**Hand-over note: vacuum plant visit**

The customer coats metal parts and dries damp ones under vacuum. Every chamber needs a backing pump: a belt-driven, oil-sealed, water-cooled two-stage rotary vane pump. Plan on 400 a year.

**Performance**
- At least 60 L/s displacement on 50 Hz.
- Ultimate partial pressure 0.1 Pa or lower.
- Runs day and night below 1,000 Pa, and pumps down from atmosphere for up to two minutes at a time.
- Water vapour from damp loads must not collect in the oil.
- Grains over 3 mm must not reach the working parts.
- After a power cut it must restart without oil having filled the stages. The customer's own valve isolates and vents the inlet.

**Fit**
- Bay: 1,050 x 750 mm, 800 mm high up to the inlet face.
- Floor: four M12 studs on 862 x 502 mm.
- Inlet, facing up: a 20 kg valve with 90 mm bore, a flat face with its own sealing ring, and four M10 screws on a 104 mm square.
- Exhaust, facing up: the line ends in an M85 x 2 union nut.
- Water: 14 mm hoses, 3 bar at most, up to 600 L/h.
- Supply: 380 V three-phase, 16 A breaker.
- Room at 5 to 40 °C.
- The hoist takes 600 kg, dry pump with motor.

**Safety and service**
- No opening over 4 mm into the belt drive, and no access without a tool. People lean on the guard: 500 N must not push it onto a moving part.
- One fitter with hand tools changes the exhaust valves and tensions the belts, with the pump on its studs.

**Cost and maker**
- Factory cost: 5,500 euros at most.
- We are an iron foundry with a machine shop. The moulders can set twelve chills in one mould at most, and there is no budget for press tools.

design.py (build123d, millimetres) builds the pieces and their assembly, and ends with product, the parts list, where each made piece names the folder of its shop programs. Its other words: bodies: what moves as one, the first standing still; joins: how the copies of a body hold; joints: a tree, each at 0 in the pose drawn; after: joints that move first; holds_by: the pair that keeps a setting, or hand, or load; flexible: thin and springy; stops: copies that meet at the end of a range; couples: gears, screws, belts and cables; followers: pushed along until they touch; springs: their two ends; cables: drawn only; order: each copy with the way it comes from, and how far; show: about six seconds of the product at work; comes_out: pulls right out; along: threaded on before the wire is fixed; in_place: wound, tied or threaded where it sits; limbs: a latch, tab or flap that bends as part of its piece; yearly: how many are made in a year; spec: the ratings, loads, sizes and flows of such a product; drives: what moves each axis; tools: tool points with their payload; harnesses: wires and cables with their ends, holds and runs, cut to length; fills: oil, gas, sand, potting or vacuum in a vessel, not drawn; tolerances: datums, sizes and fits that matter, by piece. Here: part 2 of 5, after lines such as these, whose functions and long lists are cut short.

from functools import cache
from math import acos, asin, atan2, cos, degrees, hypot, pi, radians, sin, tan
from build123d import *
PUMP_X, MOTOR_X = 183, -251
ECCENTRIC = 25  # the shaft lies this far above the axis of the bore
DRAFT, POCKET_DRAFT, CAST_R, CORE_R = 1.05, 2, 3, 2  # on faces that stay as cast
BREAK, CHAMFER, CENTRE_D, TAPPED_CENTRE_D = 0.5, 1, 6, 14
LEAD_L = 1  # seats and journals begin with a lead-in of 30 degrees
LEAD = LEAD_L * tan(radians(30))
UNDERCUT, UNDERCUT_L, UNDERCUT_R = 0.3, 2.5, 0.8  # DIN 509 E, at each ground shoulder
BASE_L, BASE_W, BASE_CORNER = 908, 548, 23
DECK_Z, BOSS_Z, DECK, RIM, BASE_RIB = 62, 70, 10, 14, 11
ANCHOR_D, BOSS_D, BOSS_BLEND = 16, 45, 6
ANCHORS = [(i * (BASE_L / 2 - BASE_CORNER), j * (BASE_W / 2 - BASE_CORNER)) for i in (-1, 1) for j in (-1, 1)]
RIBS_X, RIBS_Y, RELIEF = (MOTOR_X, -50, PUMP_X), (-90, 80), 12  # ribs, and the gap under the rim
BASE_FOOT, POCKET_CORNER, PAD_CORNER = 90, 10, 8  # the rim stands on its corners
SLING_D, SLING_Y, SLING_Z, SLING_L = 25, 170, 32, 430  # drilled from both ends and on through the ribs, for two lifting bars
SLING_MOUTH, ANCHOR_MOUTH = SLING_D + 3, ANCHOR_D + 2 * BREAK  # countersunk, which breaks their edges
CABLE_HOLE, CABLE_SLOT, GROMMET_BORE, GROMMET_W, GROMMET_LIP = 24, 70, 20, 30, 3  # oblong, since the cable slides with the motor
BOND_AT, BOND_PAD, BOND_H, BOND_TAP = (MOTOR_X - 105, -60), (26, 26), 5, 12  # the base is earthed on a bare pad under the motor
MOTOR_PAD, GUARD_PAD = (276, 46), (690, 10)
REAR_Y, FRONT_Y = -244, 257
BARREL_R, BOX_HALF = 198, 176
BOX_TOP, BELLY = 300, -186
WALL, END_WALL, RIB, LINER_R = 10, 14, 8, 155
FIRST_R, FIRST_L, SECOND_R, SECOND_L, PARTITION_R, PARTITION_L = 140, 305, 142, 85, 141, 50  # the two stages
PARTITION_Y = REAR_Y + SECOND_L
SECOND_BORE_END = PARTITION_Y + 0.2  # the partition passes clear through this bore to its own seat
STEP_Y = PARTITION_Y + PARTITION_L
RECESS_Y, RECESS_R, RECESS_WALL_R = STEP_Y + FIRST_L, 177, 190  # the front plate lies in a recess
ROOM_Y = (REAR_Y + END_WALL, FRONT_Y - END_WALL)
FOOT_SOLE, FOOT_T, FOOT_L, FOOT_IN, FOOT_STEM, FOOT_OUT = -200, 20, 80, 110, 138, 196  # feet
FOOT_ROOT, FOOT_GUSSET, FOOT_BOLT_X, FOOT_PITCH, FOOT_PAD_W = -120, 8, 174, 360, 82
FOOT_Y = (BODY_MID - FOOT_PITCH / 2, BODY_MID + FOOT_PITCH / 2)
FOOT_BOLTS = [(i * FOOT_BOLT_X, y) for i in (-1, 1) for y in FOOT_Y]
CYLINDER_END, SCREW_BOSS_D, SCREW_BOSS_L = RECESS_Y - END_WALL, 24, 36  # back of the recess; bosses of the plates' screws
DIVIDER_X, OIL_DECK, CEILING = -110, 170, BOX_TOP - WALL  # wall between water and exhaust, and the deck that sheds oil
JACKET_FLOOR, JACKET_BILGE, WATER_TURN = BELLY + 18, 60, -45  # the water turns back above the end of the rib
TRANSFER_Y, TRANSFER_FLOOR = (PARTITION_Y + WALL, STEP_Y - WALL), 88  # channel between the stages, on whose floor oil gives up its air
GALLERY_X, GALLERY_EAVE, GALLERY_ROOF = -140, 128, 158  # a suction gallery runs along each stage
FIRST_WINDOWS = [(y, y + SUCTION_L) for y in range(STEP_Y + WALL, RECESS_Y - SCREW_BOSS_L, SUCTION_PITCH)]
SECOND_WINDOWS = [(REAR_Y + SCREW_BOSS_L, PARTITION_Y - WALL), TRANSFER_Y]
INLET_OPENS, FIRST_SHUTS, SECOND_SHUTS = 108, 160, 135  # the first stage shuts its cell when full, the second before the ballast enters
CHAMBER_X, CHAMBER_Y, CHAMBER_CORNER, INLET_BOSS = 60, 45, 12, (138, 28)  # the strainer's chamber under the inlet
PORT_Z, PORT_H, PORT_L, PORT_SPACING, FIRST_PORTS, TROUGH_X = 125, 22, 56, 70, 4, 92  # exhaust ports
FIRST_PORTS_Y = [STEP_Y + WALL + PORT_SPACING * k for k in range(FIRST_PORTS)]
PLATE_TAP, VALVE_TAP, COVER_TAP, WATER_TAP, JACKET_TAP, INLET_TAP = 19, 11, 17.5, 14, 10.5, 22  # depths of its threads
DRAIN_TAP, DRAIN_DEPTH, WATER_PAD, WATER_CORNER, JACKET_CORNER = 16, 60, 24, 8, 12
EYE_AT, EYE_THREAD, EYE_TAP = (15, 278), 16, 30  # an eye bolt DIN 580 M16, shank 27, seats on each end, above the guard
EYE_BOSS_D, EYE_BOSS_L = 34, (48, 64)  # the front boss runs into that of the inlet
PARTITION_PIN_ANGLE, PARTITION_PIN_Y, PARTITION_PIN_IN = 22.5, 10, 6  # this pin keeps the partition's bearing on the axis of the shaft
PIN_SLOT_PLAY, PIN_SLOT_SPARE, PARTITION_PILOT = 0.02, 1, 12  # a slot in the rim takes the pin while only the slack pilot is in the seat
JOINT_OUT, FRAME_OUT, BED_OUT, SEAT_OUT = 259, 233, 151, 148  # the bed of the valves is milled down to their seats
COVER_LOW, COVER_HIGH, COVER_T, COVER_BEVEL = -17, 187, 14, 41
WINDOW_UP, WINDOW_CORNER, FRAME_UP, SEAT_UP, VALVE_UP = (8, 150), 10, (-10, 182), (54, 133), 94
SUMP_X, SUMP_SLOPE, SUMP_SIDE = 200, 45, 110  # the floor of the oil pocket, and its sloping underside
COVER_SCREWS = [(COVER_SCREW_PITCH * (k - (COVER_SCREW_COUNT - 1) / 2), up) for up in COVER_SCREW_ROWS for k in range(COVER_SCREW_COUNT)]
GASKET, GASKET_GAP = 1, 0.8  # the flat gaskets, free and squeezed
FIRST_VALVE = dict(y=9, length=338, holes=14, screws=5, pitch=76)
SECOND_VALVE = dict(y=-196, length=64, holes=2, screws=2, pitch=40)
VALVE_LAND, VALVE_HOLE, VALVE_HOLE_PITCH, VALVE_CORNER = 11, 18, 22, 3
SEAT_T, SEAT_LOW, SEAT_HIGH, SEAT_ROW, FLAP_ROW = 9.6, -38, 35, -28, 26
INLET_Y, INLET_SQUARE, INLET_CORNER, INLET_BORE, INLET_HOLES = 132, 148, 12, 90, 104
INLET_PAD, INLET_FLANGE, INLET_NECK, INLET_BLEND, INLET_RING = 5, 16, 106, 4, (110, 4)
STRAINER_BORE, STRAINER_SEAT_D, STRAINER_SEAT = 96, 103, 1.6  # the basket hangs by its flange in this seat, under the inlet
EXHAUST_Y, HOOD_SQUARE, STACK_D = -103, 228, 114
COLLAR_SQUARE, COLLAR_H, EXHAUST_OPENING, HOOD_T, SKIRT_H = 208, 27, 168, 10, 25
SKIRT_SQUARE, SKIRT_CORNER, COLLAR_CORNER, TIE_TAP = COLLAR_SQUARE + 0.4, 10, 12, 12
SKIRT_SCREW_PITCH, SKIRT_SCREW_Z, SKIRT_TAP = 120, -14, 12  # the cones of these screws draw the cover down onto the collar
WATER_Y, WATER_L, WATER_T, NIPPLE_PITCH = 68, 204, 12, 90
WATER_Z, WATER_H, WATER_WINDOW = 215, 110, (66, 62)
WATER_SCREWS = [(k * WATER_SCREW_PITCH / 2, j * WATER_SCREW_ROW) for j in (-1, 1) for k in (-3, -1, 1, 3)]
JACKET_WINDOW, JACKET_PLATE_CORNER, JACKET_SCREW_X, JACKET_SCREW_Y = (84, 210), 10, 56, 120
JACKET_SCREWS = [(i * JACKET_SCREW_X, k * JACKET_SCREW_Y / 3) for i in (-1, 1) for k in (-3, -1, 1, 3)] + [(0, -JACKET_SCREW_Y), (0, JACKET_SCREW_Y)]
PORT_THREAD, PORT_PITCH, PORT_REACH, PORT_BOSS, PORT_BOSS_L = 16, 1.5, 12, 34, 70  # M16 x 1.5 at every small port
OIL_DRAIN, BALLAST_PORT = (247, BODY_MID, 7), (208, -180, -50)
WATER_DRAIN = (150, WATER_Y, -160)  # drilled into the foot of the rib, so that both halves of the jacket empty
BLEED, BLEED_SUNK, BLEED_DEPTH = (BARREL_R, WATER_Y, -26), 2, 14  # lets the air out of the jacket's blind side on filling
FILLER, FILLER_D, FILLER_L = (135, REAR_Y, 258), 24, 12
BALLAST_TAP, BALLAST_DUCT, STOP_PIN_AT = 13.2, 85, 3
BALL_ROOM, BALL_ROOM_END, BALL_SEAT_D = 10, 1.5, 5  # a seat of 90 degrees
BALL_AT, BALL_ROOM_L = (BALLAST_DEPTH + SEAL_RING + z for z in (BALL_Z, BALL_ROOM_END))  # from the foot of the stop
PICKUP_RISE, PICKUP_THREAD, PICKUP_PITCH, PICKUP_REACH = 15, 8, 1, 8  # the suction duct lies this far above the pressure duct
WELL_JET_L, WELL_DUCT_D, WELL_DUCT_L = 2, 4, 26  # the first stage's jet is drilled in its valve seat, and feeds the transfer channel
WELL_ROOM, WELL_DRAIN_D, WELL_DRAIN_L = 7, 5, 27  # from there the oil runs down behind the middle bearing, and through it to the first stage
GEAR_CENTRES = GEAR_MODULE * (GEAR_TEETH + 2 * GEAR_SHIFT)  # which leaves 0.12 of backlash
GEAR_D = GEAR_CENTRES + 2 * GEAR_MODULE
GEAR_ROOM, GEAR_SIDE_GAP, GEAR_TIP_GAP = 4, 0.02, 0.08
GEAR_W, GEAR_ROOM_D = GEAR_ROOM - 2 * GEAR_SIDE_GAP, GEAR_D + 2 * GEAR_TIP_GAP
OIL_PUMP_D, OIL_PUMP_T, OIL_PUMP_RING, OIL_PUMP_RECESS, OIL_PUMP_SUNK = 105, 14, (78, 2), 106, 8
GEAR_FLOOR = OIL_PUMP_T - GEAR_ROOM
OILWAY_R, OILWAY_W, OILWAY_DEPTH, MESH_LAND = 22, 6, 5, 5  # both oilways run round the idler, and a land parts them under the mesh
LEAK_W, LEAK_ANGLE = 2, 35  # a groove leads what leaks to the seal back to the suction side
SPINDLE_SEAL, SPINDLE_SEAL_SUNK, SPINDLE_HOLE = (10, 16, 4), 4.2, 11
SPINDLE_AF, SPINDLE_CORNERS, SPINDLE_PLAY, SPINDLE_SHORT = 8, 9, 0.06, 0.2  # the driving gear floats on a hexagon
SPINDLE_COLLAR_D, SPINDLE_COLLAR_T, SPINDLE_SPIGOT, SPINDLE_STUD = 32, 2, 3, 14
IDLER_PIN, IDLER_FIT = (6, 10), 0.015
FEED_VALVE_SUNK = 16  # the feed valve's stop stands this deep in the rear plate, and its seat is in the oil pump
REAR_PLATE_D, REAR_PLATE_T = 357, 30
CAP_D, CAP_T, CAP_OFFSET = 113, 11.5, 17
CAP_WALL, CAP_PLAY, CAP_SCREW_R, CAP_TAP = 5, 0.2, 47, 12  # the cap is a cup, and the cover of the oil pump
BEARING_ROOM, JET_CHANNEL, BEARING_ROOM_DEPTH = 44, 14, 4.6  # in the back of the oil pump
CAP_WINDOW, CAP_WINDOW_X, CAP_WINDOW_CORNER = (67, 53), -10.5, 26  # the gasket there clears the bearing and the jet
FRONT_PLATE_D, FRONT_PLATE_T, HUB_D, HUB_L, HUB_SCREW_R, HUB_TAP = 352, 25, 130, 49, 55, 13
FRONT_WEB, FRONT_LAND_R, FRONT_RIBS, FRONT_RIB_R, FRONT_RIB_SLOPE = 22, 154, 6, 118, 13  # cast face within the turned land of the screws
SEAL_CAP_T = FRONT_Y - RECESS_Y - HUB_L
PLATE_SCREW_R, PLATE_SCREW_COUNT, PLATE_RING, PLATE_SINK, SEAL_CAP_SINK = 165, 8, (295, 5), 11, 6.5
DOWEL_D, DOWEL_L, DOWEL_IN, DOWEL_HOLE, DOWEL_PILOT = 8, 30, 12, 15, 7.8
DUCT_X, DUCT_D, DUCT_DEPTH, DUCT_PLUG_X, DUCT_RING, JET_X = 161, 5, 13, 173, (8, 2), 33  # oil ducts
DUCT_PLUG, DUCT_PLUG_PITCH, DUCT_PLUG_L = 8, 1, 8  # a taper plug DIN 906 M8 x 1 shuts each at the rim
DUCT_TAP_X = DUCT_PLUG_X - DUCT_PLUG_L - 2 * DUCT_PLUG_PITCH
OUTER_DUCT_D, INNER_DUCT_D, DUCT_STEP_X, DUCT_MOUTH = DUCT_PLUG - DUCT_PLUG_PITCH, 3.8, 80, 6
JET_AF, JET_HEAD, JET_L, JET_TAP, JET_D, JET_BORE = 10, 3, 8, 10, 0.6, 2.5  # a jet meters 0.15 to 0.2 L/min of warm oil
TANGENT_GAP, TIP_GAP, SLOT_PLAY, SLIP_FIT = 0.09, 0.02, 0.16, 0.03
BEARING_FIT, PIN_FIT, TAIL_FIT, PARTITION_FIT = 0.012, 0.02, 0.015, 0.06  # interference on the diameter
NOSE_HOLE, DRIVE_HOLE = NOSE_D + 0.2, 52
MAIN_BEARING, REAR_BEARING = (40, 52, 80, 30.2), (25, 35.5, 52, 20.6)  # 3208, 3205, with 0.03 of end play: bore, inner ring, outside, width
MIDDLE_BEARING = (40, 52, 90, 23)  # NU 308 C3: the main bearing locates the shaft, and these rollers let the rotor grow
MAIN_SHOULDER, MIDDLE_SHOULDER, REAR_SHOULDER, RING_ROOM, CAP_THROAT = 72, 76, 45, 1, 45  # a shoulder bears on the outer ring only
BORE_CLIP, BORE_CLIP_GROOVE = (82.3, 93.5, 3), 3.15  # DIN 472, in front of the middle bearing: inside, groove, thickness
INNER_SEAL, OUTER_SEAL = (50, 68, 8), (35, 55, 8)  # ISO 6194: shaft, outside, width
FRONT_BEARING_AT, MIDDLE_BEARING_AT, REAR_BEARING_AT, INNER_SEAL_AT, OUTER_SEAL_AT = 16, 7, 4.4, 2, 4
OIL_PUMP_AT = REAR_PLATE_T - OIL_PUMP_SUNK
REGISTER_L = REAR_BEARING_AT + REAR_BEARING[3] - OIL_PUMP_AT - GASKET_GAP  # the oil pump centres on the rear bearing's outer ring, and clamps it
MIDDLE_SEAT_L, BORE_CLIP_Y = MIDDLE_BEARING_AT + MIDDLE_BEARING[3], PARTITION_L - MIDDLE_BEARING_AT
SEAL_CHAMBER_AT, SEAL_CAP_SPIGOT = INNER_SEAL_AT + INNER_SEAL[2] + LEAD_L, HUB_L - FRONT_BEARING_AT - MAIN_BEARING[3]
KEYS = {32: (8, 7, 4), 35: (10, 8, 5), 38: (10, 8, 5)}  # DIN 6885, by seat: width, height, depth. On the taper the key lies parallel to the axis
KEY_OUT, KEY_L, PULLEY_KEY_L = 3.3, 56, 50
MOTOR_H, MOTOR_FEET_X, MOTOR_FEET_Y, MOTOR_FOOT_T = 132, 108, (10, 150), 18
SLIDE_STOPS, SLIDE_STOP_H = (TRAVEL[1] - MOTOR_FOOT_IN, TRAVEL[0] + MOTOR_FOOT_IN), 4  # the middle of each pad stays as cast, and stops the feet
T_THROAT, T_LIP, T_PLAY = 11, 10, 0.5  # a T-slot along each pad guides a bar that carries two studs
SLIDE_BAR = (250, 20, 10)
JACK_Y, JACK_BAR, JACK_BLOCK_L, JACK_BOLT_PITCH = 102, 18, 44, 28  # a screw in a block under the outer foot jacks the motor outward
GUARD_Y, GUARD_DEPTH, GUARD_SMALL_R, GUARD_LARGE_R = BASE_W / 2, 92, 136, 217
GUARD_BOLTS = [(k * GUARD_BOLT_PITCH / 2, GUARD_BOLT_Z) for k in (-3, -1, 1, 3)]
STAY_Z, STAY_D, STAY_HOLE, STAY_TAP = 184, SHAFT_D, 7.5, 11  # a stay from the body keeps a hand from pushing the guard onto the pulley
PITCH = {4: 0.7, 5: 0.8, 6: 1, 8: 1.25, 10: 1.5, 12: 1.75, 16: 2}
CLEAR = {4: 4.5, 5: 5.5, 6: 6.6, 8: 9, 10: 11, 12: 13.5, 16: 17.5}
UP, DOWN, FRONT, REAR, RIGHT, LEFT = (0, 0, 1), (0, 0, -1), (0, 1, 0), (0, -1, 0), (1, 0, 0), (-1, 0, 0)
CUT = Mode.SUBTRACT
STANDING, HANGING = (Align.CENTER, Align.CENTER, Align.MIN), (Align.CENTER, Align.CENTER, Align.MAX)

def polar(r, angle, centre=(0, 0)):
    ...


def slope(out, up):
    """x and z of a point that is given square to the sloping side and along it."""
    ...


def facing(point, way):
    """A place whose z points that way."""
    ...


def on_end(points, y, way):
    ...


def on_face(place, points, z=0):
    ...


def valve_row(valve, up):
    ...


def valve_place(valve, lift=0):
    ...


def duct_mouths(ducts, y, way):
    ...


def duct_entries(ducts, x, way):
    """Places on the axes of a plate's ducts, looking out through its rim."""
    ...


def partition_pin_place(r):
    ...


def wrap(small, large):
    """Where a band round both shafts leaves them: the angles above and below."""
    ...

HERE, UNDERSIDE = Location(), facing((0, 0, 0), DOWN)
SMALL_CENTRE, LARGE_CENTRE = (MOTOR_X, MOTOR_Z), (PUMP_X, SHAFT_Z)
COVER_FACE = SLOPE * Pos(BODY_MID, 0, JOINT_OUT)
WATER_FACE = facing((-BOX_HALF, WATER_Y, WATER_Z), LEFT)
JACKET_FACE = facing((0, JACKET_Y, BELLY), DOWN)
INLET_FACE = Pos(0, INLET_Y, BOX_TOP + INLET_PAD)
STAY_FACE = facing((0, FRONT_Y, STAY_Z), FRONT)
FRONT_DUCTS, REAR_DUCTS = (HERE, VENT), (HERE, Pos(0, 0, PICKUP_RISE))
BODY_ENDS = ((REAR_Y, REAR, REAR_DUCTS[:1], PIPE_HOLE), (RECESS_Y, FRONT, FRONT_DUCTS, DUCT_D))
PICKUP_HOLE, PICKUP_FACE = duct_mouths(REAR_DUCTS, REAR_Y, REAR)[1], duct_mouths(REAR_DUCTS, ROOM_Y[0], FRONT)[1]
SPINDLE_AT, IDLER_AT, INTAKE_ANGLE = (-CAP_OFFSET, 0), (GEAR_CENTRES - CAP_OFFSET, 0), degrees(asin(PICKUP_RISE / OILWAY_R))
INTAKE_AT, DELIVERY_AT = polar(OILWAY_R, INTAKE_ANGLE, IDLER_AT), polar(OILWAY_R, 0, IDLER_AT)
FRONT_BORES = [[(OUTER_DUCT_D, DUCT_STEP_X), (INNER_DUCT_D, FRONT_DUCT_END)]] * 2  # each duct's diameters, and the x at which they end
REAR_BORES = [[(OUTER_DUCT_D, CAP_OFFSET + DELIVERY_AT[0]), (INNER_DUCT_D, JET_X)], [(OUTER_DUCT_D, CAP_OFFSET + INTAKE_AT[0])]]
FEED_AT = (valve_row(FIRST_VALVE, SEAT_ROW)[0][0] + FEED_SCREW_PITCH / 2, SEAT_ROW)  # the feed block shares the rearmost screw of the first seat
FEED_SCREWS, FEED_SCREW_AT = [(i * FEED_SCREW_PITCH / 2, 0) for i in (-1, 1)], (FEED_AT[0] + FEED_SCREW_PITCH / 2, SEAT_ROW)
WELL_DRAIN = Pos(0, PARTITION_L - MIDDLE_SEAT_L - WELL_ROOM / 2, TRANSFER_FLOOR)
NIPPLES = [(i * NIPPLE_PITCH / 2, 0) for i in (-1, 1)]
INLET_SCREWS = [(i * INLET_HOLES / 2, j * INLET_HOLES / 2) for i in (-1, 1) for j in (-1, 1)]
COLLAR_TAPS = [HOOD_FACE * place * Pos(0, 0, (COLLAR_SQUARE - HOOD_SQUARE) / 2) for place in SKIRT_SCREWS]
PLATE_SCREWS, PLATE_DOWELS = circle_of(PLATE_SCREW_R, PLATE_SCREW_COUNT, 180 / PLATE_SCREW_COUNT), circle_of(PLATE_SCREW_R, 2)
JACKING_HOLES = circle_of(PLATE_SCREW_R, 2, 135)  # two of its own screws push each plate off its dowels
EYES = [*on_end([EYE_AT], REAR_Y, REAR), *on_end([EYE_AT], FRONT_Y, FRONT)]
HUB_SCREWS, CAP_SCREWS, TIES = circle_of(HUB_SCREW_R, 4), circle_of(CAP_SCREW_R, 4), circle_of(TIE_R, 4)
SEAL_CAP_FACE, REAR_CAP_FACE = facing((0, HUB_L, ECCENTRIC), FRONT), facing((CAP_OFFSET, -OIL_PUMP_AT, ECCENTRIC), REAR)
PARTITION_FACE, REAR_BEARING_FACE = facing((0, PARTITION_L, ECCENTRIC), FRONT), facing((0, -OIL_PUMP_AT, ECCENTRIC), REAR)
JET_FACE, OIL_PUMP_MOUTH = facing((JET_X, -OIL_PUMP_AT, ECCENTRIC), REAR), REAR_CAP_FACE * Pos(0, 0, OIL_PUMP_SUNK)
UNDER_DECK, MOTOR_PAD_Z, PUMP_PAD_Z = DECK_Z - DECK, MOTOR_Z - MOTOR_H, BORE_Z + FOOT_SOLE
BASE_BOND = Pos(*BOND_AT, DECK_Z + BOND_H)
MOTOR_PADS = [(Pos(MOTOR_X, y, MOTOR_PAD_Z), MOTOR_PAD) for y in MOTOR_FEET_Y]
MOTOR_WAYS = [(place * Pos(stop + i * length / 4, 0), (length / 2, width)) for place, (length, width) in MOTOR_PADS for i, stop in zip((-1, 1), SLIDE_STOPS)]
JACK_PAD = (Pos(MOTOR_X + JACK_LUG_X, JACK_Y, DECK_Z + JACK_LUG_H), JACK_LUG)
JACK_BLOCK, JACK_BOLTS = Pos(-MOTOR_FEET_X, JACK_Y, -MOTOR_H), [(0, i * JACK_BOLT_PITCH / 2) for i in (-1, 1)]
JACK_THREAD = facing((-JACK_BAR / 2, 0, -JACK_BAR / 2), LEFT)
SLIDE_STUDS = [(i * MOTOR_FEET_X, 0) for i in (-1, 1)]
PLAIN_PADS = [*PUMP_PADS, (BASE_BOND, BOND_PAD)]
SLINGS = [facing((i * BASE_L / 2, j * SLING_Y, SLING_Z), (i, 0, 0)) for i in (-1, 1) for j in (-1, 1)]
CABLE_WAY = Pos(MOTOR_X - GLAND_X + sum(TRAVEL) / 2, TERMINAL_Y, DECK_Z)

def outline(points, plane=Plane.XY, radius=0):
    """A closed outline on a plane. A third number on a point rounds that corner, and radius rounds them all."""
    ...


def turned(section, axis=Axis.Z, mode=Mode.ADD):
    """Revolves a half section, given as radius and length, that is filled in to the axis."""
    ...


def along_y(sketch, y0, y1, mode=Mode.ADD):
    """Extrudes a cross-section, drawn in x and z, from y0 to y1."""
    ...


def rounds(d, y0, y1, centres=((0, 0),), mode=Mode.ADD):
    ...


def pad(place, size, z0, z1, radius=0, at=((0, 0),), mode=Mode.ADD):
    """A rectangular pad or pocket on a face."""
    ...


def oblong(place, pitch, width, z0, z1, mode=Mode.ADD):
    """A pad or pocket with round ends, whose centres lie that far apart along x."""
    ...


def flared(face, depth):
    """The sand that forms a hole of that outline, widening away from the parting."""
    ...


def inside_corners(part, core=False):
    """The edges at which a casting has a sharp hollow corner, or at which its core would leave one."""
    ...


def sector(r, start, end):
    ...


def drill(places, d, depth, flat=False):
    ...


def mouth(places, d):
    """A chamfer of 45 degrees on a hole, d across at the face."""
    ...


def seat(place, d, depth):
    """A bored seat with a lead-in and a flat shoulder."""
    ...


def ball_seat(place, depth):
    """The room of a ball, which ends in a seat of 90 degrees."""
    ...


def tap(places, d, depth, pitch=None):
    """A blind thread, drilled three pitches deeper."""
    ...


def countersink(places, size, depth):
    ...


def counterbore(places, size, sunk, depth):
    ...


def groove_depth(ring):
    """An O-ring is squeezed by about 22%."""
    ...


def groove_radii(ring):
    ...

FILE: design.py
def ring_groove(place, ring):
    with BuildSketch(Plane(place)) as sketch:
        Circle(groove_radii(ring)[1])
        Circle(groove_radii(ring)[0], mode=CUT)
    extrude(sketch.sketch, -groove_depth(ring), mode=CUT)


def in_groove(place, ring):
    return place * Pos(0, 0, ring[1] / 2 - groove_depth(ring))


def key_place(d, y):
    return facing((d / 2 - KEYS[d][2], y, 0), RIGHT)


def key_seat(d, y, length=KEY_L):
    with BuildSketch(Plane(key_place(d, y))) as sketch:
        SlotOverall(length, KEYS[d][0])
    extrude(sketch.sketch, KEYS[d][1], mode=CUT)


def keyway(d, y0, y1):
    half, top = KEYS[d][0] / 2, d / 2 + KEY_OUT
    along_y(outline([(0, -half), (top, -half), (top, half), (0, half)]), y0, y1, CUT)


def hexagon(flats, z0, z1, mode=Mode.ADD):
    with BuildSketch(Plane.XY.offset(z0)) as sketch:
        RegularPolygon(flats / 2, 6, major_radius=False)
    extrude(sketch.sketch, z1 - z0, mode=mode)


def journals(start, steps):
    """Half section of a shaft that steps down through (diameter, end). Each step runs from an undercut to a lead-in."""
    points = []
    for d, end in steps:
        r, way = d / 2, 1 if end > start else -1
        ramp = UNDERCUT_L - UNDERCUT / tan(radians(15))
        points += [(r - UNDERCUT, start, UNDERCUT_R), (r - UNDERCUT, start + way * ramp), (r, start + way * UNDERCUT_L), (r, end - way * LEAD_L), (r - LEAD, end)]
        start = end
    return points


def barrel(d, start, end, first=0, last=0):
    """Half section of a plain round, with a chamfer at either end."""
    r = d / 2
    return ([(r - first, start)] if first else []) + [(r, start + abs(first)), (r, end - abs(last))] + ([(r - last, end)] if last else [])


def hub_bore(d, start, end):
    """Half section of a bore with a lead-in at each end."""
    return [(d / 2 + LEAD, start), (d / 2, start + LEAD_L), (d / 2, end - LEAD_L), (d / 2 + LEAD, end)]


def relief(d, pitch, shoulder=0):
    """Section of the groove in which a thread ends under its shoulder."""
    depth = 0.75 * pitch
    return [(d / 2, shoulder - 2 * pitch - depth / 2), (d / 2 - depth, shoulder - 2 * pitch), (d / 2 - depth, shoulder), (d / 2, shoulder)]


def stud(d, pitch, length, shoulder=0):
    """Half section of a threaded end, from its chamfered tip up to its shoulder."""
    tip, depth = shoulder - length, 0.75 * pitch
    return [(d / 2 - depth, tip), (d / 2, tip + depth), *relief(d, pitch, shoulder)[:3]]


def band_outline(small, large):
    """The outline drawn taut round a circle on each shaft."""
    above, below = wrap(small, large)
    with BuildSketch() as sketch:
        with BuildLine():
            left = ThreePointArc(*(polar(small, angle, SMALL_CENTRE) for angle in (above, 180, below)))
            right = ThreePointArc(*(polar(large, angle, LARGE_CENTRE) for angle in (below, 0, above)))
            Line(left @ 1, right @ 0)
            Line(right @ 1, left @ 0)
        make_face()
    return sketch.sketch


def inlet_outline():
    with BuildSketch() as sketch:
        Rectangle(INLET_SQUARE, INLET_SQUARE)
        chamfer(sketch.vertices(), INLET_CORNER)
    return sketch.sketch


def inlet_flange(place, z0, z1):
    extrude(place * Pos(0, 0, z0) * inlet_outline(), z1 - z0)


# ---- Base
def base_form(stock=0):
    """The tray as it is cast, parted at its deck. The stock lies on the feet, the bosses and the pads."""
    with BuildSketch(Plane.XY.offset(DECK_Z)) as plan:
        RectangleRounded(BASE_L, BASE_W, BASE_CORNER)
    with BuildSketch(Plane.XY.offset(UNDER_DECK)) as pockets:  # ribbed underside
        Rectangle(BASE_L - 2 * RIM, BASE_W - 2 * RIM)
        with Locations(*ANCHORS):
            Rectangle(2 * BASE_CORNER, 2 * BASE_CORNER, mode=CUT)
        with Locations(*[(x, 0) for x in RIBS_X]):
            Rectangle(BASE_RIB, BASE_W, mode=CUT)
        with Locations(*[(RIBS_X[0], y) for y in RIBS_Y]):
            Rectangle(BASE_L, BASE_RIB, align=(Align.MIN, Align.CENTER), mode=CUT)
        fillet(pockets.vertices(), POCKET_CORNER)
    with BuildPart() as form:
        extrude(plan.sketch, -DECK_Z - stock, taper=DRAFT)
        for pads, over in ((MOTOR_PADS, SLIDE_STOP_H), (PLAIN_PADS, stock), ([JACK_PAD], 0)):  # pads under motor and pump
            for place, size in pads:
                with BuildSketch(Plane(place).offset(DECK_Z - place.position.Z)) as foot:
                    RectangleRounded(*size, PAD_CORNER)
                extrude(foot.sketch, place.position.Z + over - DECK_Z, taper=POCKET_DRAFT)
        with BuildSketch(Plane.XY.offset(DECK_Z)) as strip, Locations((0, GUARD_Y)):  # pad for the guard
            Rectangle(*GUARD_PAD)
        extrude(strip.sketch, -DECK_Z - stock, taper=DRAFT)
        add([flared(-face, DECK_Z + stock) for face in pockets.sketch.faces()], mode=CUT)
        fillet(inside_corners(form.part), CAST_R)
        add(anchor_bosses(plan.sketch, BOSS_Z + stock))
        for plane, half, reach in ((Plane.XZ, BASE_L / 2 - BASE_FOOT, BASE_W), (Plane.YZ, BASE_W / 2 - BASE_FOOT, BASE_L)):
            gap = [(-half - stock, -stock), (half + stock, -stock), (half - RELIEF, RELIEF), (RELIEF - half, RELIEF)]
            extrude(outline(gap, plane), reach, both=True, mode=CUT)
    return form.part


def t_slot(y):
    """The section of the slot in a motor pad, as y and z."""
    under, wide, high = MOTOR_PAD_Z - T_LIP, SLIDE_BAR[1] + T_PLAY, SLIDE_BAR[2] + T_PLAY
    side = [(T_THROAT / 2, MOTOR_PAD_Z + 2 * SLIDE_STOP_H), (T_THROAT / 2, under), (wide / 2, under), (wide / 2, under - high)]
    return [*((y + half, z) for half, z in side), *((y - half, z) for half, z in reversed(side))]


def make_base():
    with BuildPart() as base:
        add(base_form())
        split(bisect_by=Plane.XZ.offset(-GUARD_Y))  # the guard's pad is milled square
        drill(on_face(Pos(PUMP_X, 0), FOOT_BOLTS, PUMP_PAD_Z), 16, PUMP_PAD_Z - UNDER_DECK, flat=True)
        for place, size in MOTOR_WAYS:
            pad(place, size, 0, SLIDE_STOP_H, mode=CUT)
        for y in MOTOR_FEET_Y:
            extrude(outline(t_slot(y), Plane.YZ.offset(MOTOR_X)), MOTOR_PAD[0] / 2 + CAST_R, both=True, mode=CUT)
        drill(on_face(HERE, ANCHORS, BOSS_Z), ANCHOR_D, BOSS_Z)
        mouth(on_face(HERE, ANCHORS, BOSS_Z), ANCHOR_MOUTH)
        oblong(CABLE_WAY, CABLE_SLOT, CABLE_HOLE, -DECK, 0, CUT)
        drill([BASE_BOND], 6, BOND_H + DECK)
        drill(SLINGS, SLING_D, SLING_L, flat=True)
        mouth(SLINGS, SLING_MOUTH)
        drill(on_end(GUARD_BOLTS, GUARD_Y, FRONT), 8, RIM, flat=True)
    return base.part


def anchor_bosses(plan, top):
    """Each blends into the deck, and is flush with the rim on its outer sides."""
    r, lean = BOSS_D / 2, tan(radians(DRAFT))
    with BuildPart() as boss:
        turned([(r - (top - BOSS_Z) * lean, top), (r + (BOSS_Z - DECK_Z) * lean, DECK_Z, BOSS_BLEND), (r + 2 * BOSS_BLEND, DECK_Z), (r + 2 * BOSS_BLEND, DECK_Z - 1)])
    with BuildPart() as bosses:
        with Locations(*ANCHORS):
            add(boss.part)
        extrude(plan, top - DECK_Z, taper=DRAFT, mode=Mode.INTERSECT)
    return bosses.part


def make_slide_bar():
    with BuildPart() as bar:
        Box(*SLIDE_BAR, align=HANGING)
        drill(on_face(HERE, SLIDE_STUDS), 10, SLIDE_BAR[2])  # tapped M10
    return bar.part


def make_jack_block():
    with BuildPart() as block:
        Box(JACK_BAR, JACK_BLOCK_L, JACK_BAR, align=HANGING)
        drill([JACK_THREAD], 10, JACK_BAR)  # tapped M10
        drill(on_face(HERE, JACK_BOLTS), 8, JACK_BAR)  # tapped M8
    return block.part


# ---- Pump body: the outer form, less its bores, holes and cored rooms
def body_section():
    ledge, lip = slope(JOINT_OUT, COVER_HIGH), slope(JOINT_OUT, COVER_LOW)
    with BuildSketch() as section:
        Circle(BARREL_R)
        Rectangle(2 * BOX_HALF, BOX_TOP, align=(Align.CENTER, Align.MIN))
        add(outline([(0, 0), polar(SUMP_SIDE, 180 + SUMP_SLOPE, lip), lip, ledge, polar(ledge[0], 180 - DRAFT, ledge)]))
        with Locations((0, BELLY)):
            Rectangle(2 * BARREL_R, BARREL_R, align=(Align.CENTER, Align.MAX), mode=CUT)
    return section.sketch


def body_feet():
    foot_top = FOOT_SOLE + FOOT_T
    foot = [(FOOT_IN, FOOT_SOLE), (FOOT_OUT, FOOT_SOLE), (FOOT_OUT, foot_top), (FOOT_STEM + FOOT_GUSSET, foot_top),
            (FOOT_STEM, foot_top + FOOT_GUSSET), (FOOT_STEM, FOOT_ROOT), (FOOT_IN, FOOT_ROOT)]
    for side in (-1, 1):
        for y in FOOT_Y:
            along_y(outline([(side * x, z) for x, z in foot]), y - FOOT_L / 2, y + FOOT_L / 2)


def port_bosses(stock=0):
    length = PORT_BOSS_L + stock
    with Locations(*[facing(port, RIGHT) * Pos(0, 0, stock) for port in (OIL_DRAIN, WATER_DRAIN, BALLAST_PORT)]):
        Cone(PORT_BOSS / 2 + length * tan(radians(DRAFT)), PORT_BOSS / 2, length, align=HANGING)


def body_form(stock=0):
    """Barrel, feet and bosses as they are cast. With stock it runs on past both ends."""
    with BuildPart() as form:
        along_y(body_section(), REAR_Y - 5 * stock, FRONT_Y + 5 * stock)
        body_feet()
        port_bosses(stock)
        fillet(inside_corners(form.part), CAST_R)
    return form.part


def blended(core):
    """The core with its edges rounded, so that the casting has a fillet in every corner."""
    with BuildPart() as rounded:
        add(core)
        fillet(inside_corners(rounded.part, core=True), CAST_R)
    return rounded.part


def eye_boss(y0, y1):
    """It hangs from the ceiling."""
    with BuildSketch() as section:
        SlotCenterPoint((EYE_AT[0], BOX_TOP), EYE_AT, EYE_BOSS_D)
    along_y(section.sketch, y0, y1, CUT)


def water_section(floor, corner=0):
    side, divider, mitre = GALLERY_X - WALL, DIVIDER_X - WALL, WALL * tan(radians(22.5))
    with BuildSketch() as section:
        Circle(BARREL_R - WALL)
        Rectangle(BOX_HALF - WALL, CEILING, align=(Align.MAX, Align.MIN))
        Circle(LINER_R, mode=CUT)
        add(outline([(BARREL_R, -WALL), (BARREL_R, BOX_TOP), (divider, BOX_TOP), (divider, GALLERY_ROOF + mitre), (side, GALLERY_EAVE + mitre), (side, -WALL)]), mode=CUT)
        split(bisect_by=Plane.ZX.offset(floor))
        if corner:
            fillet(section.vertices().group_by(Axis.Y)[0], corner)
    return section.sketch


@cache
def water_room():
    """The jacket. A rib between the nipples sends the water right round the cylinder and back"""
    rib = outline([(-BARREL_R, BELLY), (BARREL_R, BELLY), (BARREL_R, WATER_TURN), (0, WATER_TURN), (0, BOX_TOP), (-BARREL_R, BOX_TOP)])
    with BuildPart() as jacket:
        along_y(water_section(JACKET_FLOOR, JACKET_BILGE), ROOM_Y[0], CYLINDER_END)
        for x, z in PLATE_SCREWS + PLATE_DOWELS:
            if min(x, z) < 0 and z < GALLERY_EAVE:  # these bosses bridge the jacket
                pad(Rot(Y=degrees(atan2(x, z))), (SCREW_BOSS_D, 2 * SCREW_BOSS_L), FIRST_R, BARREL_R, WALL, [(0, REAR_Y), (0, RECESS_Y)], CUT)
        drill([facing(BALLAST_PORT, RIGHT)], PORT_BOSS, BALLAST_DUCT)
        along_y(rib, WATER_Y - RIB / 2, WATER_Y + RIB / 2, CUT)
        pad(WATER_FACE, (WATER_L, WATER_H), -WATER_PAD, 0, WATER_CORNER, mode=CUT)
    with BuildPart() as header:  # beside the recess
        along_y(water_section(GALLERY_EAVE - WALL), RECESS_Y - 2 * WALL, ROOM_Y[1])
    with BuildPart() as room:
        add([blended(jacket.part), blended(header.part)])
        pad(WATER_FACE, WATER_WINDOW, -WATER_PAD, 0, WATER_CORNER, NIPPLES)
        pad(JACKET_FACE, JACKET_WINDOW, BELLY - JACKET_FLOOR, 0, JACKET_CORNER)
    return room.part


def oil_section(cylinder_r):
    inside, under_ledge = BOX_HALF - WALL, slope(FRAME_OUT, FRAME_UP[1])
    with BuildSketch() as section:
        add(outline([(DIVIDER_X, CEILING), (DIVIDER_X, OIL_DECK), (*slope(BED_OUT, SEAT_UP[1]), CAST_R), slope(BED_OUT, 0), (FIRST_R, 0), (SUMP_X, 0),
                     slope(FRAME_OUT, FRAME_UP[0]), under_ledge, (inside, under_ledge[1], CAST_R), (inside, CEILING)]))
        Circle(cylinder_r, mode=CUT)
        fillet(section.vertices().sort_by_distance((cylinder_r, 0, 0))[0], WALL / 2)
    return section.sketch


@cache
def oil_room():
    """The exhaust room over the cylinder, and the oil pocket that floods the valves"""
    x, y = CHAMBER_X + WALL, CHAMBER_Y - WALL
    chamber = outline([(-BOX_HALF, y), (x, y, CHAMBER_CORNER + WALL), (x, FRONT_Y), (-BOX_HALF, FRONT_Y)])
    with BuildSketch() as boss:
        SlotCenterPoint((0, 0), PLATE_SCREWS[0], SCREW_BOSS_D)
    with BuildPart() as main:
        along_y(oil_section(LINER_R), ROOM_Y[0], CYLINDER_END)
        extrude(chamber, BOX_TOP, mode=CUT)
        along_y(boss.sketch, REAR_Y, REAR_Y + SCREW_BOSS_L, CUT)
        along_y(boss.sketch, RECESS_Y - SCREW_BOSS_L, RECESS_Y, CUT)
        eye_boss(REAR_Y, REAR_Y + EYE_BOSS_L[0])
    with BuildPart() as front:  # beside the recess
        along_y(oil_section(RECESS_WALL_R), RECESS_Y - SCREW_BOSS_L, ROOM_Y[1])
        extrude(chamber, BOX_TOP, mode=CUT)
    with BuildPart() as window:
        valve_window(COVER_FACE, FRAME_OUT - JOINT_OUT - WALL, WALL)
    with BuildPart() as room:
        add([blended(core.part) for core in (main, front, window)])
        pad(Pos(0, EXHAUST_Y, BOX_TOP), (EXHAUST_OPENING, EXHAUST_OPENING), -WALL, COLLAR_H, COLLAR_CORNER)
    return room.part


def gallery(windows, shuts):
    """A suction gallery, and its windows into the bore, which end at that angle."""
    section = outline([(0, 0), (GALLERY_ROOF / tan(radians(INLET_OPENS)), GALLERY_ROOF), (DIVIDER_X, GALLERY_ROOF), (GALLERY_X, GALLERY_EAVE),
                       (GALLERY_X, GALLERY_X * tan(radians(FIRST_SHUTS)))])
    with BuildPart() as channel:
        along_y(section, windows[0][0], windows[-1][1])
        rounds(2 * LINER_R, REAR_Y, FRONT_Y, mode=CUT)
    with BuildPart() as openings:
        for span in windows:
            along_y(section & sector(BOX_TOP, 90, shuts), *span)
    with BuildPart() as room:
        add([blended(core) for core in (channel.part, *openings.solids())])
    return room.part


@cache
def inlet_room():
    """The chamber round the strainer, and the shaft that leads down from it to the gallery of the first stage"""
    def plan(x, y):
        return outline([(DIVIDER_X, CHAMBER_Y), (x, CHAMBER_Y), (x, y), (DIVIDER_X, y)], Plane.XY.offset(OIL_DECK), CHAMBER_CORNER)

    with BuildPart() as chamber:
        extrude(plan(CHAMBER_X, ROOM_Y[1]), CEILING - OIL_DECK)
        rounds(2 * RECESS_WALL_R, RECESS_Y - WALL, FRONT_Y, mode=CUT)
        pad(facing((0, RECESS_Y, 0), FRONT), (2 * BOX_HALF, 2 * RECESS_R), -WALL, FRONT_Y - RECESS_Y, mode=CUT)
        pad(Pos(0, INLET_Y, BOX_TOP), (INLET_BOSS[0], INLET_BOSS[0]), -INLET_BOSS[1], 0, CAST_R, mode=CUT)
        eye_boss(FRONT_Y - EYE_BOSS_L[1], FRONT_Y)
    with BuildPart() as shaft:  # it ends just under the gallery's roof, clear of the liner and its bridges
        extrude(plan(-STRAINER_BORE / 2 - WALL, FIRST_WINDOWS[-1][1]), OIL_DECK - GALLERY_ROOF + WALL, both=True)
    with BuildPart() as room:
        add([blended(chamber.part), blended(shaft.part), gallery(FIRST_WINDOWS, FIRST_SHUTS)])
    return room.part


def valve_window(place, z0, z1, mode=Mode.ADD):
    pad(place, (ROOM_Y[1] - ROOM_Y[0], WINDOW_UP[1] - WINDOW_UP[0]), z0, z1, WINDOW_CORNER, [(0, sum(WINDOW_UP) / 2)], mode)


def seat_section():
    """What the cutter takes off the bed of the valves."""
    (x0, z0), (x1, z1) = slope(SEAT_OUT, SEAT_UP[0]), slope(SEAT_OUT, SEAT_UP[1] + CAST_R)
    return outline([(x0, z0), (x0 + WALL, z0), (x0 + WALL, z1), (x1, z1)])


def exhaust_port(x, y0, y1):
    low, high = PORT_Z - PORT_H / 2, PORT_Z + PORT_H / 2
    along_y(outline([(x, low), (SEAT_OUT, low), (SEAT_OUT, high), (x, high)]), y0, y1)


def valve_span(valve):
    return valve["y"] - valve["length"] / 2 + VALVE_LAND, valve["y"] + valve["length"] / 2 - VALVE_LAND


@cache
def gas_ports():
    """Cored ports of both stages. A trough behind the first valve joins its ports to the transfer channel"""
    with BuildPart() as ports:
        for y in FIRST_PORTS_Y:
            exhaust_port(0, y, y + PORT_L)
        exhaust_port(TROUGH_X, *valve_span(FIRST_VALVE))
        exhaust_port(0, *TRANSFER_Y)
        exhaust_port(0, *valve_span(SECOND_VALVE))
        fillet(inside_corners(ports.part, core=True), CORE_R)
        add(gallery(SECOND_WINDOWS, SECOND_SHUTS))
    return ports.part


def make_pump_body():
    with BuildPart() as body:
        add(body_form())
        rear, *_, front = body.edges().group_by(Axis.Y)
        chamfer([*rear, *front, *body.edges().filter_by(Axis.Y).group_by(Axis.Z)[-1]], BREAK)  # round both ends and along the top
        inlet_flange(INLET_FACE, -INLET_PAD, 0)
        pad(Pos(0, EXHAUST_Y, BOX_TOP), (COLLAR_SQUARE, COLLAR_SQUARE), 0, COLLAR_H, COLLAR_CORNER)
        # The partition stops on the step to the first bore. The mouths stay sharp, since a chamfer would leak past the vanes
        turned([*barrel(2 * SECOND_R, REAR_Y, SECOND_BORE_END), *barrel(2 * PARTITION_R, SECOND_BORE_END, STEP_Y), *barrel(2 * FIRST_R, STEP_Y, RECESS_Y),
                *barrel(2 * RECESS_R, RECESS_Y, FRONT_Y, last=-BREAK)], Axis.Y, CUT)
        along_y(seat_section(), ROOM_Y[0], CYLINDER_END, CUT)  # the milled bed of both valves
        for valve in (FIRST_VALVE, SECOND_VALVE):
            tap(on_face(valve_place(valve), valve_row(valve, SEAT_ROW) + valve_row(valve, FLAP_ROW)), 6, VALVE_TAP)
        tap(on_face(valve_place(FIRST_VALVE), [FEED_SCREW_AT]), 6, VALVE_TAP)
        drill(on_face(valve_place(FIRST_VALVE), [FEED_AT]), WELL_DUCT_D, WELL_DUCT_L)
        for y, way, ducts, duct_d in BODY_ENDS:
            tap(on_end(PLATE_SCREWS, y, way), 10, PLATE_TAP)
            drill(on_end(PLATE_DOWELS, y, way), DOWEL_D, DOWEL_HOLE)
            drill(duct_mouths(ducts, y, way), duct_d, END_WALL)
        drill([PICKUP_HOLE], PICKUP_THREAD, END_WALL, flat=True)
        tap(EYES, EYE_THREAD, EYE_TAP)
        tap([STAY_FACE], 6, STAY_TAP)
        drill([Pos(0, PARTITION_Y) * partition_pin_place(LINER_R)], DOWEL_D - PIN_FIT, DOWEL_L)
        tap(on_face(COVER_FACE, COVER_SCREWS), 8, COVER_TAP)
        tap(on_face(WATER_FACE, WATER_SCREWS), 6, WATER_TAP)
        tap(on_face(JACKET_FACE, JACKET_SCREWS), 6, JACKET_TAP)
        tap(on_face(INLET_FACE, INLET_SCREWS), 10, INLET_TAP)
        drill([INLET_FACE], STRAINER_BORE, INLET_PAD + INLET_BOSS[1], flat=True)
        drill([INLET_FACE], STRAINER_SEAT_D, STRAINER_SEAT, flat=True)
        tap(COLLAR_TAPS, 6, SKIRT_TAP)
        drill(on_face(HERE, FOOT_BOLTS, FOOT_SOLE + FOOT_T), CLEAR[16], FOOT_T)
        drains = [facing(port, RIGHT) for port in (OIL_DRAIN, WATER_DRAIN)]
        drill(drains, PORT_THREAD, DRAIN_TAP, flat=True)
        drill(drains, PORT_THREAD - PORT_PITCH, DRAIN_DEPTH)
        drill([facing(BLEED, RIGHT)], DUCT_PLUG, BLEED_DEPTH, flat=True)
        drill([facing(FILLER, REAR)], FILLER_D, END_WALL, flat=True)
        tap([facing(BALLAST_PORT, RIGHT)], PORT_THREAD, BALLAST_TAP, PORT_PITCH)  # the check spring centres in the drill's cone
        drill([facing(BALLAST_PORT, RIGHT)], DUCT_D, BALLAST_DUCT)
        for room in (water_room(), oil_room(), inlet_room(), gas_ports()):
            add(room, mode=CUT)
    return body.part


# ---- Partition, end plates and caps
def partition_section():
    tight, pilot, step = PARTITION_R + PARTITION_FIT / 2, PARTITION_R - SLIP_FIT / 2, PARTITION_L - PARTITION_PILOT
    return [(tight, 0), (tight, step), (pilot, step), (pilot, PARTITION_L - LEAD_L / 2), (pilot - LEAD / 2, PARTITION_L)]

def make_partition():
    r = PARTITION_R + 1
    slot = partition_pin_place(PARTITION_R - PARTITION_PIN_IN - PIN_SLOT_SPARE) * Pos(PARTITION_L / 2 - PIN_SLOT_SPARE, 0)
    with BuildPart() as partition:
        turned(partition_section(), Axis.Y)
        drill([PARTITION_FACE], NOSE_HOLE, PARTITION_L)
        drill([PARTITION_FACE], MIDDLE_SHOULDER, MIDDLE_SEAT_L + WELL_ROOM, flat=True)
        seat(PARTITION_FACE, MIDDLE_BEARING[2], MIDDLE_SEAT_L)
        rounds(BORE_CLIP[1], BORE_CLIP_Y, BORE_CLIP_Y + BORE_CLIP_GROOVE, [(0, ECCENTRIC)], CUT)
        along_y(outline([(-r, TRANSFER_FLOOR), (r, TRANSFER_FLOOR), (r, r), (-r, r)]), *(y - PARTITION_Y for y in TRANSFER_Y), CUT)
        drill([WELL_DRAIN], WELL_DRAIN_D, WELL_DRAIN_L)
        oblong(slot, PARTITION_L, DOWEL_D + PIN_SLOT_PLAY, 0, DOWEL_D, CUT)
    return partition.part


def plate_joint(way, rim, ducts, bores):
    """What both end plates have on the face that looks that way: ring groove, dowel holes and oil ducts."""
    ring_groove(facing((0, 0, 0), way), PLATE_RING)
    drill(on_end(PLATE_DOWELS, 0, way), DOWEL_D - PIN_FIT, REAR_PLATE_T, flat=True)
    mouths, entries = duct_mouths(ducts, 0, way), duct_entries(ducts, rim / 2, way)
    drill(mouths, DUCT_RING[0] + 2 * DUCT_RING[1], groove_depth(DUCT_RING), flat=True)
    drill(mouths, DUCT_MOUTH, DUCT_DEPTH)
    for entry, steps in zip(entries, bores):
        for d, end in steps:
            drill([entry], d, rim / 2 - end)
    drill(entries, DUCT_PLUG, rim / 2 - DUCT_TAP_X, flat=True)


def front_plate_form():
    """Web, hub and ribs as they are cast."""
    web, height = facing((0, FRONT_WEB, ECCENTRIC), FRONT), HUB_L - FRONT_WEB
    with BuildPart() as rib:
        with BuildSketch():
            SlotCenterPoint((FRONT_RIB_R / 2, 0), (FRONT_RIB_R, 0), WALL)
        extrude(amount=height, taper=POCKET_DRAFT)
        split(bisect_by=Plane((FRONT_RIB_R, 0, 2 * CAST_R)).rotated((0, FRONT_RIB_SLOPE, 0)), keep=Keep.BOTTOM)
    with BuildPart() as form:
        turned([(FRONT_PLATE_D / 2, 0), (FRONT_PLATE_D / 2, FRONT_PLATE_T), (FRONT_LAND_R, FRONT_PLATE_T),
                (FRONT_LAND_R + FRONT_WEB - FRONT_PLATE_T, FRONT_WEB, CAST_R)], Axis.Y)
        with Locations(web):
            Cone(HUB_D / 2 + height * tan(radians(POCKET_DRAFT)), HUB_D / 2, height, rotation=(0, 0, 180 / FRONT_RIBS), align=STANDING)
            with PolarLocations(0, FRONT_RIBS):
                add(rib.part)
        fillet(inside_corners(form.part), CAST_R)
    return form.part


def make_front_plate():
    r = FRONT_PLATE_D / 2
    with BuildPart() as plate:
        add(front_plate_form())
        chamfer(plate.edges().filter_by(GeomType.CIRCLE).filter_by(lambda edge: abs(edge.radius - r) < 0.01), BREAK)
        drill([SEAL_CAP_FACE], DRIVE_HOLE, HUB_L)
        drill([SEAL_CAP_FACE], MAIN_SHOULDER, HUB_L - SEAL_CHAMBER_AT, flat=True)
        seat(facing((0, SEAL_CHAMBER_AT, ECCENTRIC), FRONT), INNER_SEAL[1], SEAL_CHAMBER_AT - INNER_SEAL_AT)
        seat(SEAL_CAP_FACE, MAIN_BEARING[2], HUB_L - FRONT_BEARING_AT)
        drill(on_end(PLATE_SCREWS, FRONT_PLATE_T, FRONT), CLEAR[10], FRONT_PLATE_T)
        drill(on_end(JACKING_HOLES, FRONT_PLATE_T, FRONT), 10, FRONT_PLATE_T)
        tap(on_face(SEAL_CAP_FACE, HUB_SCREWS), 6, HUB_TAP)
        plate_joint(REAR, FRONT_PLATE_D, FRONT_DUCTS, FRONT_BORES)
    return plate.part


def seal_cap_sections():
    """The outside, whose spigot clamps the bearing's outer ring, and the inside with the seat of the seal."""
    r, seal, bore, tip = MAIN_BEARING[2] / 2 - SLIP_FIT, OUTER_SEAL[1] / 2, CAP_THROAT / 2, -SEAL_CAP_SPIGOT
    return ([(r - LEAD, tip), (r, tip + LEAD_L), (r, GASKET_GAP), *barrel(HUB_D, GASKET_GAP, SEAL_CAP_T, last=CHAMFER)],
            [(MAIN_SHOULDER / 2, tip), (MAIN_SHOULDER / 2, RING_ROOM), (bore, RING_ROOM), (bore, OUTER_SEAL_AT),
             (seal, OUTER_SEAL_AT), (seal, SEAL_CAP_T - LEAD_L), (seal + LEAD, SEAL_CAP_T)])


def make_seal_cap():
    outside, inside = seal_cap_sections()
    with BuildPart() as cap:
        turned(outside)
        turned(inside, mode=CUT)
        counterbore(on_face(HERE, HUB_SCREWS, SEAL_CAP_T), 6, SEAL_CAP_SINK, SEAL_CAP_T)
    return cap.part


def make_rear_plate():
    with BuildPart() as plate:
        turned(barrel(REAR_PLATE_D, -REAR_PLATE_T, 0, BREAK, BREAK), Axis.Y)
        drill([OIL_PUMP_MOUTH], OIL_PUMP_RECESS, OIL_PUMP_SUNK, flat=True)
        drill([REAR_BEARING_FACE], REAR_SHOULDER, OIL_PUMP_AT)
        seat(REAR_BEARING_FACE, REAR_BEARING[2], OIL_PUMP_AT - REAR_BEARING_AT)
        drill(on_end(JACKING_HOLES, -REAR_PLATE_T, REAR), 10, REAR_PLATE_T)
        counterbore(on_end(PLATE_SCREWS, -REAR_PLATE_T, REAR), 10, PLATE_SINK, REAR_PLATE_T)
        tap(on_face(REAR_CAP_FACE, CAP_SCREWS), 6, CAP_TAP)
        drill(on_face(REAR_CAP_FACE, [DELIVERY_AT]), BALL_ROOM, FEED_VALVE_SUNK, flat=True)
        drill(on_face(REAR_CAP_FACE, [INTAKE_AT]), OILWAY_W, OIL_PUMP_AT - DUCT_DEPTH)
        tap([JET_FACE], 6, JET_TAP)
        plate_joint(FRONT, REAR_PLATE_D, REAR_DUCTS, REAR_BORES)
    return plate.part


def rear_cap_sections():
    """The outside, and the inside of the skirt. The face that covers the gears lies at z = 0."""
    lip = CAP_WALL - CAP_T
    return barrel(CAP_D, lip, CAP_WALL, last=BREAK), barrel(OIL_PUMP_D + CAP_PLAY, lip, 0, first=-BREAK)


def make_rear_cap():
    outside, inside = rear_cap_sections()
    with BuildPart() as cap:
        turned(outside)
        turned(inside, mode=CUT)
        countersink(on_face(HERE, CAP_SCREWS, CAP_WALL), 6, CAP_WALL)
    return cap.part


def round_gasket(d, bore, screws=(), thickness=GASKET):
    with BuildPart() as gasket:
        with BuildSketch():
            Circle(d / 2)
            Circle(bore / 2, mode=CUT)
        extrude(amount=thickness)
        if screws:
            drill(on_face(HERE, screws, thickness), CLEAR[6], thickness)
    return gasket.part


def make_seal_cap_gasket():
    return round_gasket(HUB_D, MAIN_BEARING[2] + 0.5, HUB_SCREWS)


def make_rear_cap_gasket():
    with BuildPart() as gasket:
        Cylinder(OIL_PUMP_D / 2, GASKET, align=STANDING)
        pad(HERE, CAP_WINDOW, 0, GASKET, CAP_WINDOW_CORNER, [(CAP_WINDOW_X, 0)], CUT)
        drill(on_face(HERE, [*CAP_SCREWS, INTAKE_AT], GASKET), CLEAR[6], GASKET)
        drill(on_face(HERE, [DELIVERY_AT], GASKET), CLEAR[10], GASKET)
    return gasket.part


# ---- Oil pump and feed
def oilway(side):
    """The middle of the suction oilway above the mesh (side 1), or of the delivery below it (side -1)."""
    start, end = INTAKE_ANGLE if side > 0 else 0, side * degrees(acos(-GEAR_CENTRES / 2 / OILWAY_R))
    with BuildLine():
        arc = CenterArc(IDLER_AT, OILWAY_R, start, end - start)
        port = Line(arc @ 1, ((arc @ 1).X, side * (MESH_LAND + OILWAY_W) / 2))
    return arc, port


def oil_pump_back(point):
    return facing((*point, 0), DOWN)


def make_oil_pump_body():
    top = Pos(0, 0, OIL_PUMP_T)
    with BuildSketch(Plane(top)) as oilways:
        for arc, port in map(oilway, (1, -1)):
            SlotArc(arc, OILWAY_W)
            SlotCenterPoint(port @ 0.5, port @ 1, OILWAY_W)
        SlotCenterPoint(polar(GEAR_D / 4, LEAK_ANGLE, SPINDLE_AT), SPINDLE_AT, LEAK_W)
    with BuildPart() as body:
        turned(barrel(OIL_PUMP_D, 0, OIL_PUMP_T, BREAK, CHAMFER))
        drill(on_face(top, [SPINDLE_AT, IDLER_AT]), GEAR_ROOM_D, GEAR_ROOM, flat=True)
        extrude(oilways.sketch, -OILWAY_DEPTH, mode=CUT)
        ring_groove(top, OIL_PUMP_RING)
        drill([Pos(*SPINDLE_AT, GEAR_FLOOR)], SPINDLE_SEAL[1], SPINDLE_SEAL_SUNK, flat=True)
        drill([Pos(*SPINDLE_AT, GEAR_FLOOR)], SPINDLE_HOLE, GEAR_FLOOR)
        drill([Pos(*IDLER_AT, GEAR_FLOOR)], IDLER_PIN[0] - IDLER_FIT, GEAR_FLOOR)
        drill(on_face(top, CAP_SCREWS), CLEAR[6], OIL_PUMP_T)
        drill([oil_pump_back(SPINDLE_AT)], REAR_BEARING[2], REGISTER_L, flat=True)
        drill([oil_pump_back(SPINDLE_AT)], BEARING_ROOM, BEARING_ROOM_DEPTH, flat=True)
        oblong(Pos(JET_X / 2 - CAP_OFFSET, 0), JET_X, JET_CHANNEL, 0, BEARING_ROOM_DEPTH, CUT)  # leads oil from the jet to the bearing
        ball_seat(oil_pump_back(DELIVERY_AT), BALL_ROOM_L - FEED_VALVE_SUNK - GASKET_GAP)
        drill([oil_pump_back(point) for point in (DELIVERY_AT, INTAKE_AT)], BALL_SEAT_D, GEAR_FLOOR, flat=True)
    return body.part


def spindle_section():
    """From the face of the rear bearing: stud, spigot, collar and the track of the seal."""
    floor = GEAR_FLOOR - REGISTER_L
    return [*stud(8, PITCH[8], SPINDLE_STUD, -SPINDLE_SPIGOT), *barrel(REAR_BEARING[0] - PIN_FIT, -SPINDLE_SPIGOT, 0, first=BREAK),
            *barrel(SPINDLE_COLLAR_D, 0, SPINDLE_COLLAR_T), (SPINDLE_SEAL[0] / 2, SPINDLE_COLLAR_T), (SPINDLE_SEAL[0] / 2, floor - SPINDLE_SHORT - BREAK),
            *barrel(SPINDLE_CORNERS, floor - SPINDLE_SHORT, floor + GEAR_ROOM - SPINDLE_SHORT)]


def make_oil_pump_spindle():
    """It clamps the rear bearing to the tail shaft, and the drag of the gears tightens it."""
    end = spindle_section()[-1][1]
    with BuildSketch(Plane.XY.offset(end)) as flats:
        Circle(SPINDLE_SEAL[0] / 2)
        RegularPolygon((SPINDLE_AF - SPINDLE_PLAY) / 2, 6, major_radius=False, mode=CUT)
    with BuildPart() as spindle:
        turned(spindle_section())
        extrude(flats.sketch, -GEAR_ROOM, mode=CUT)
    return spindle.part
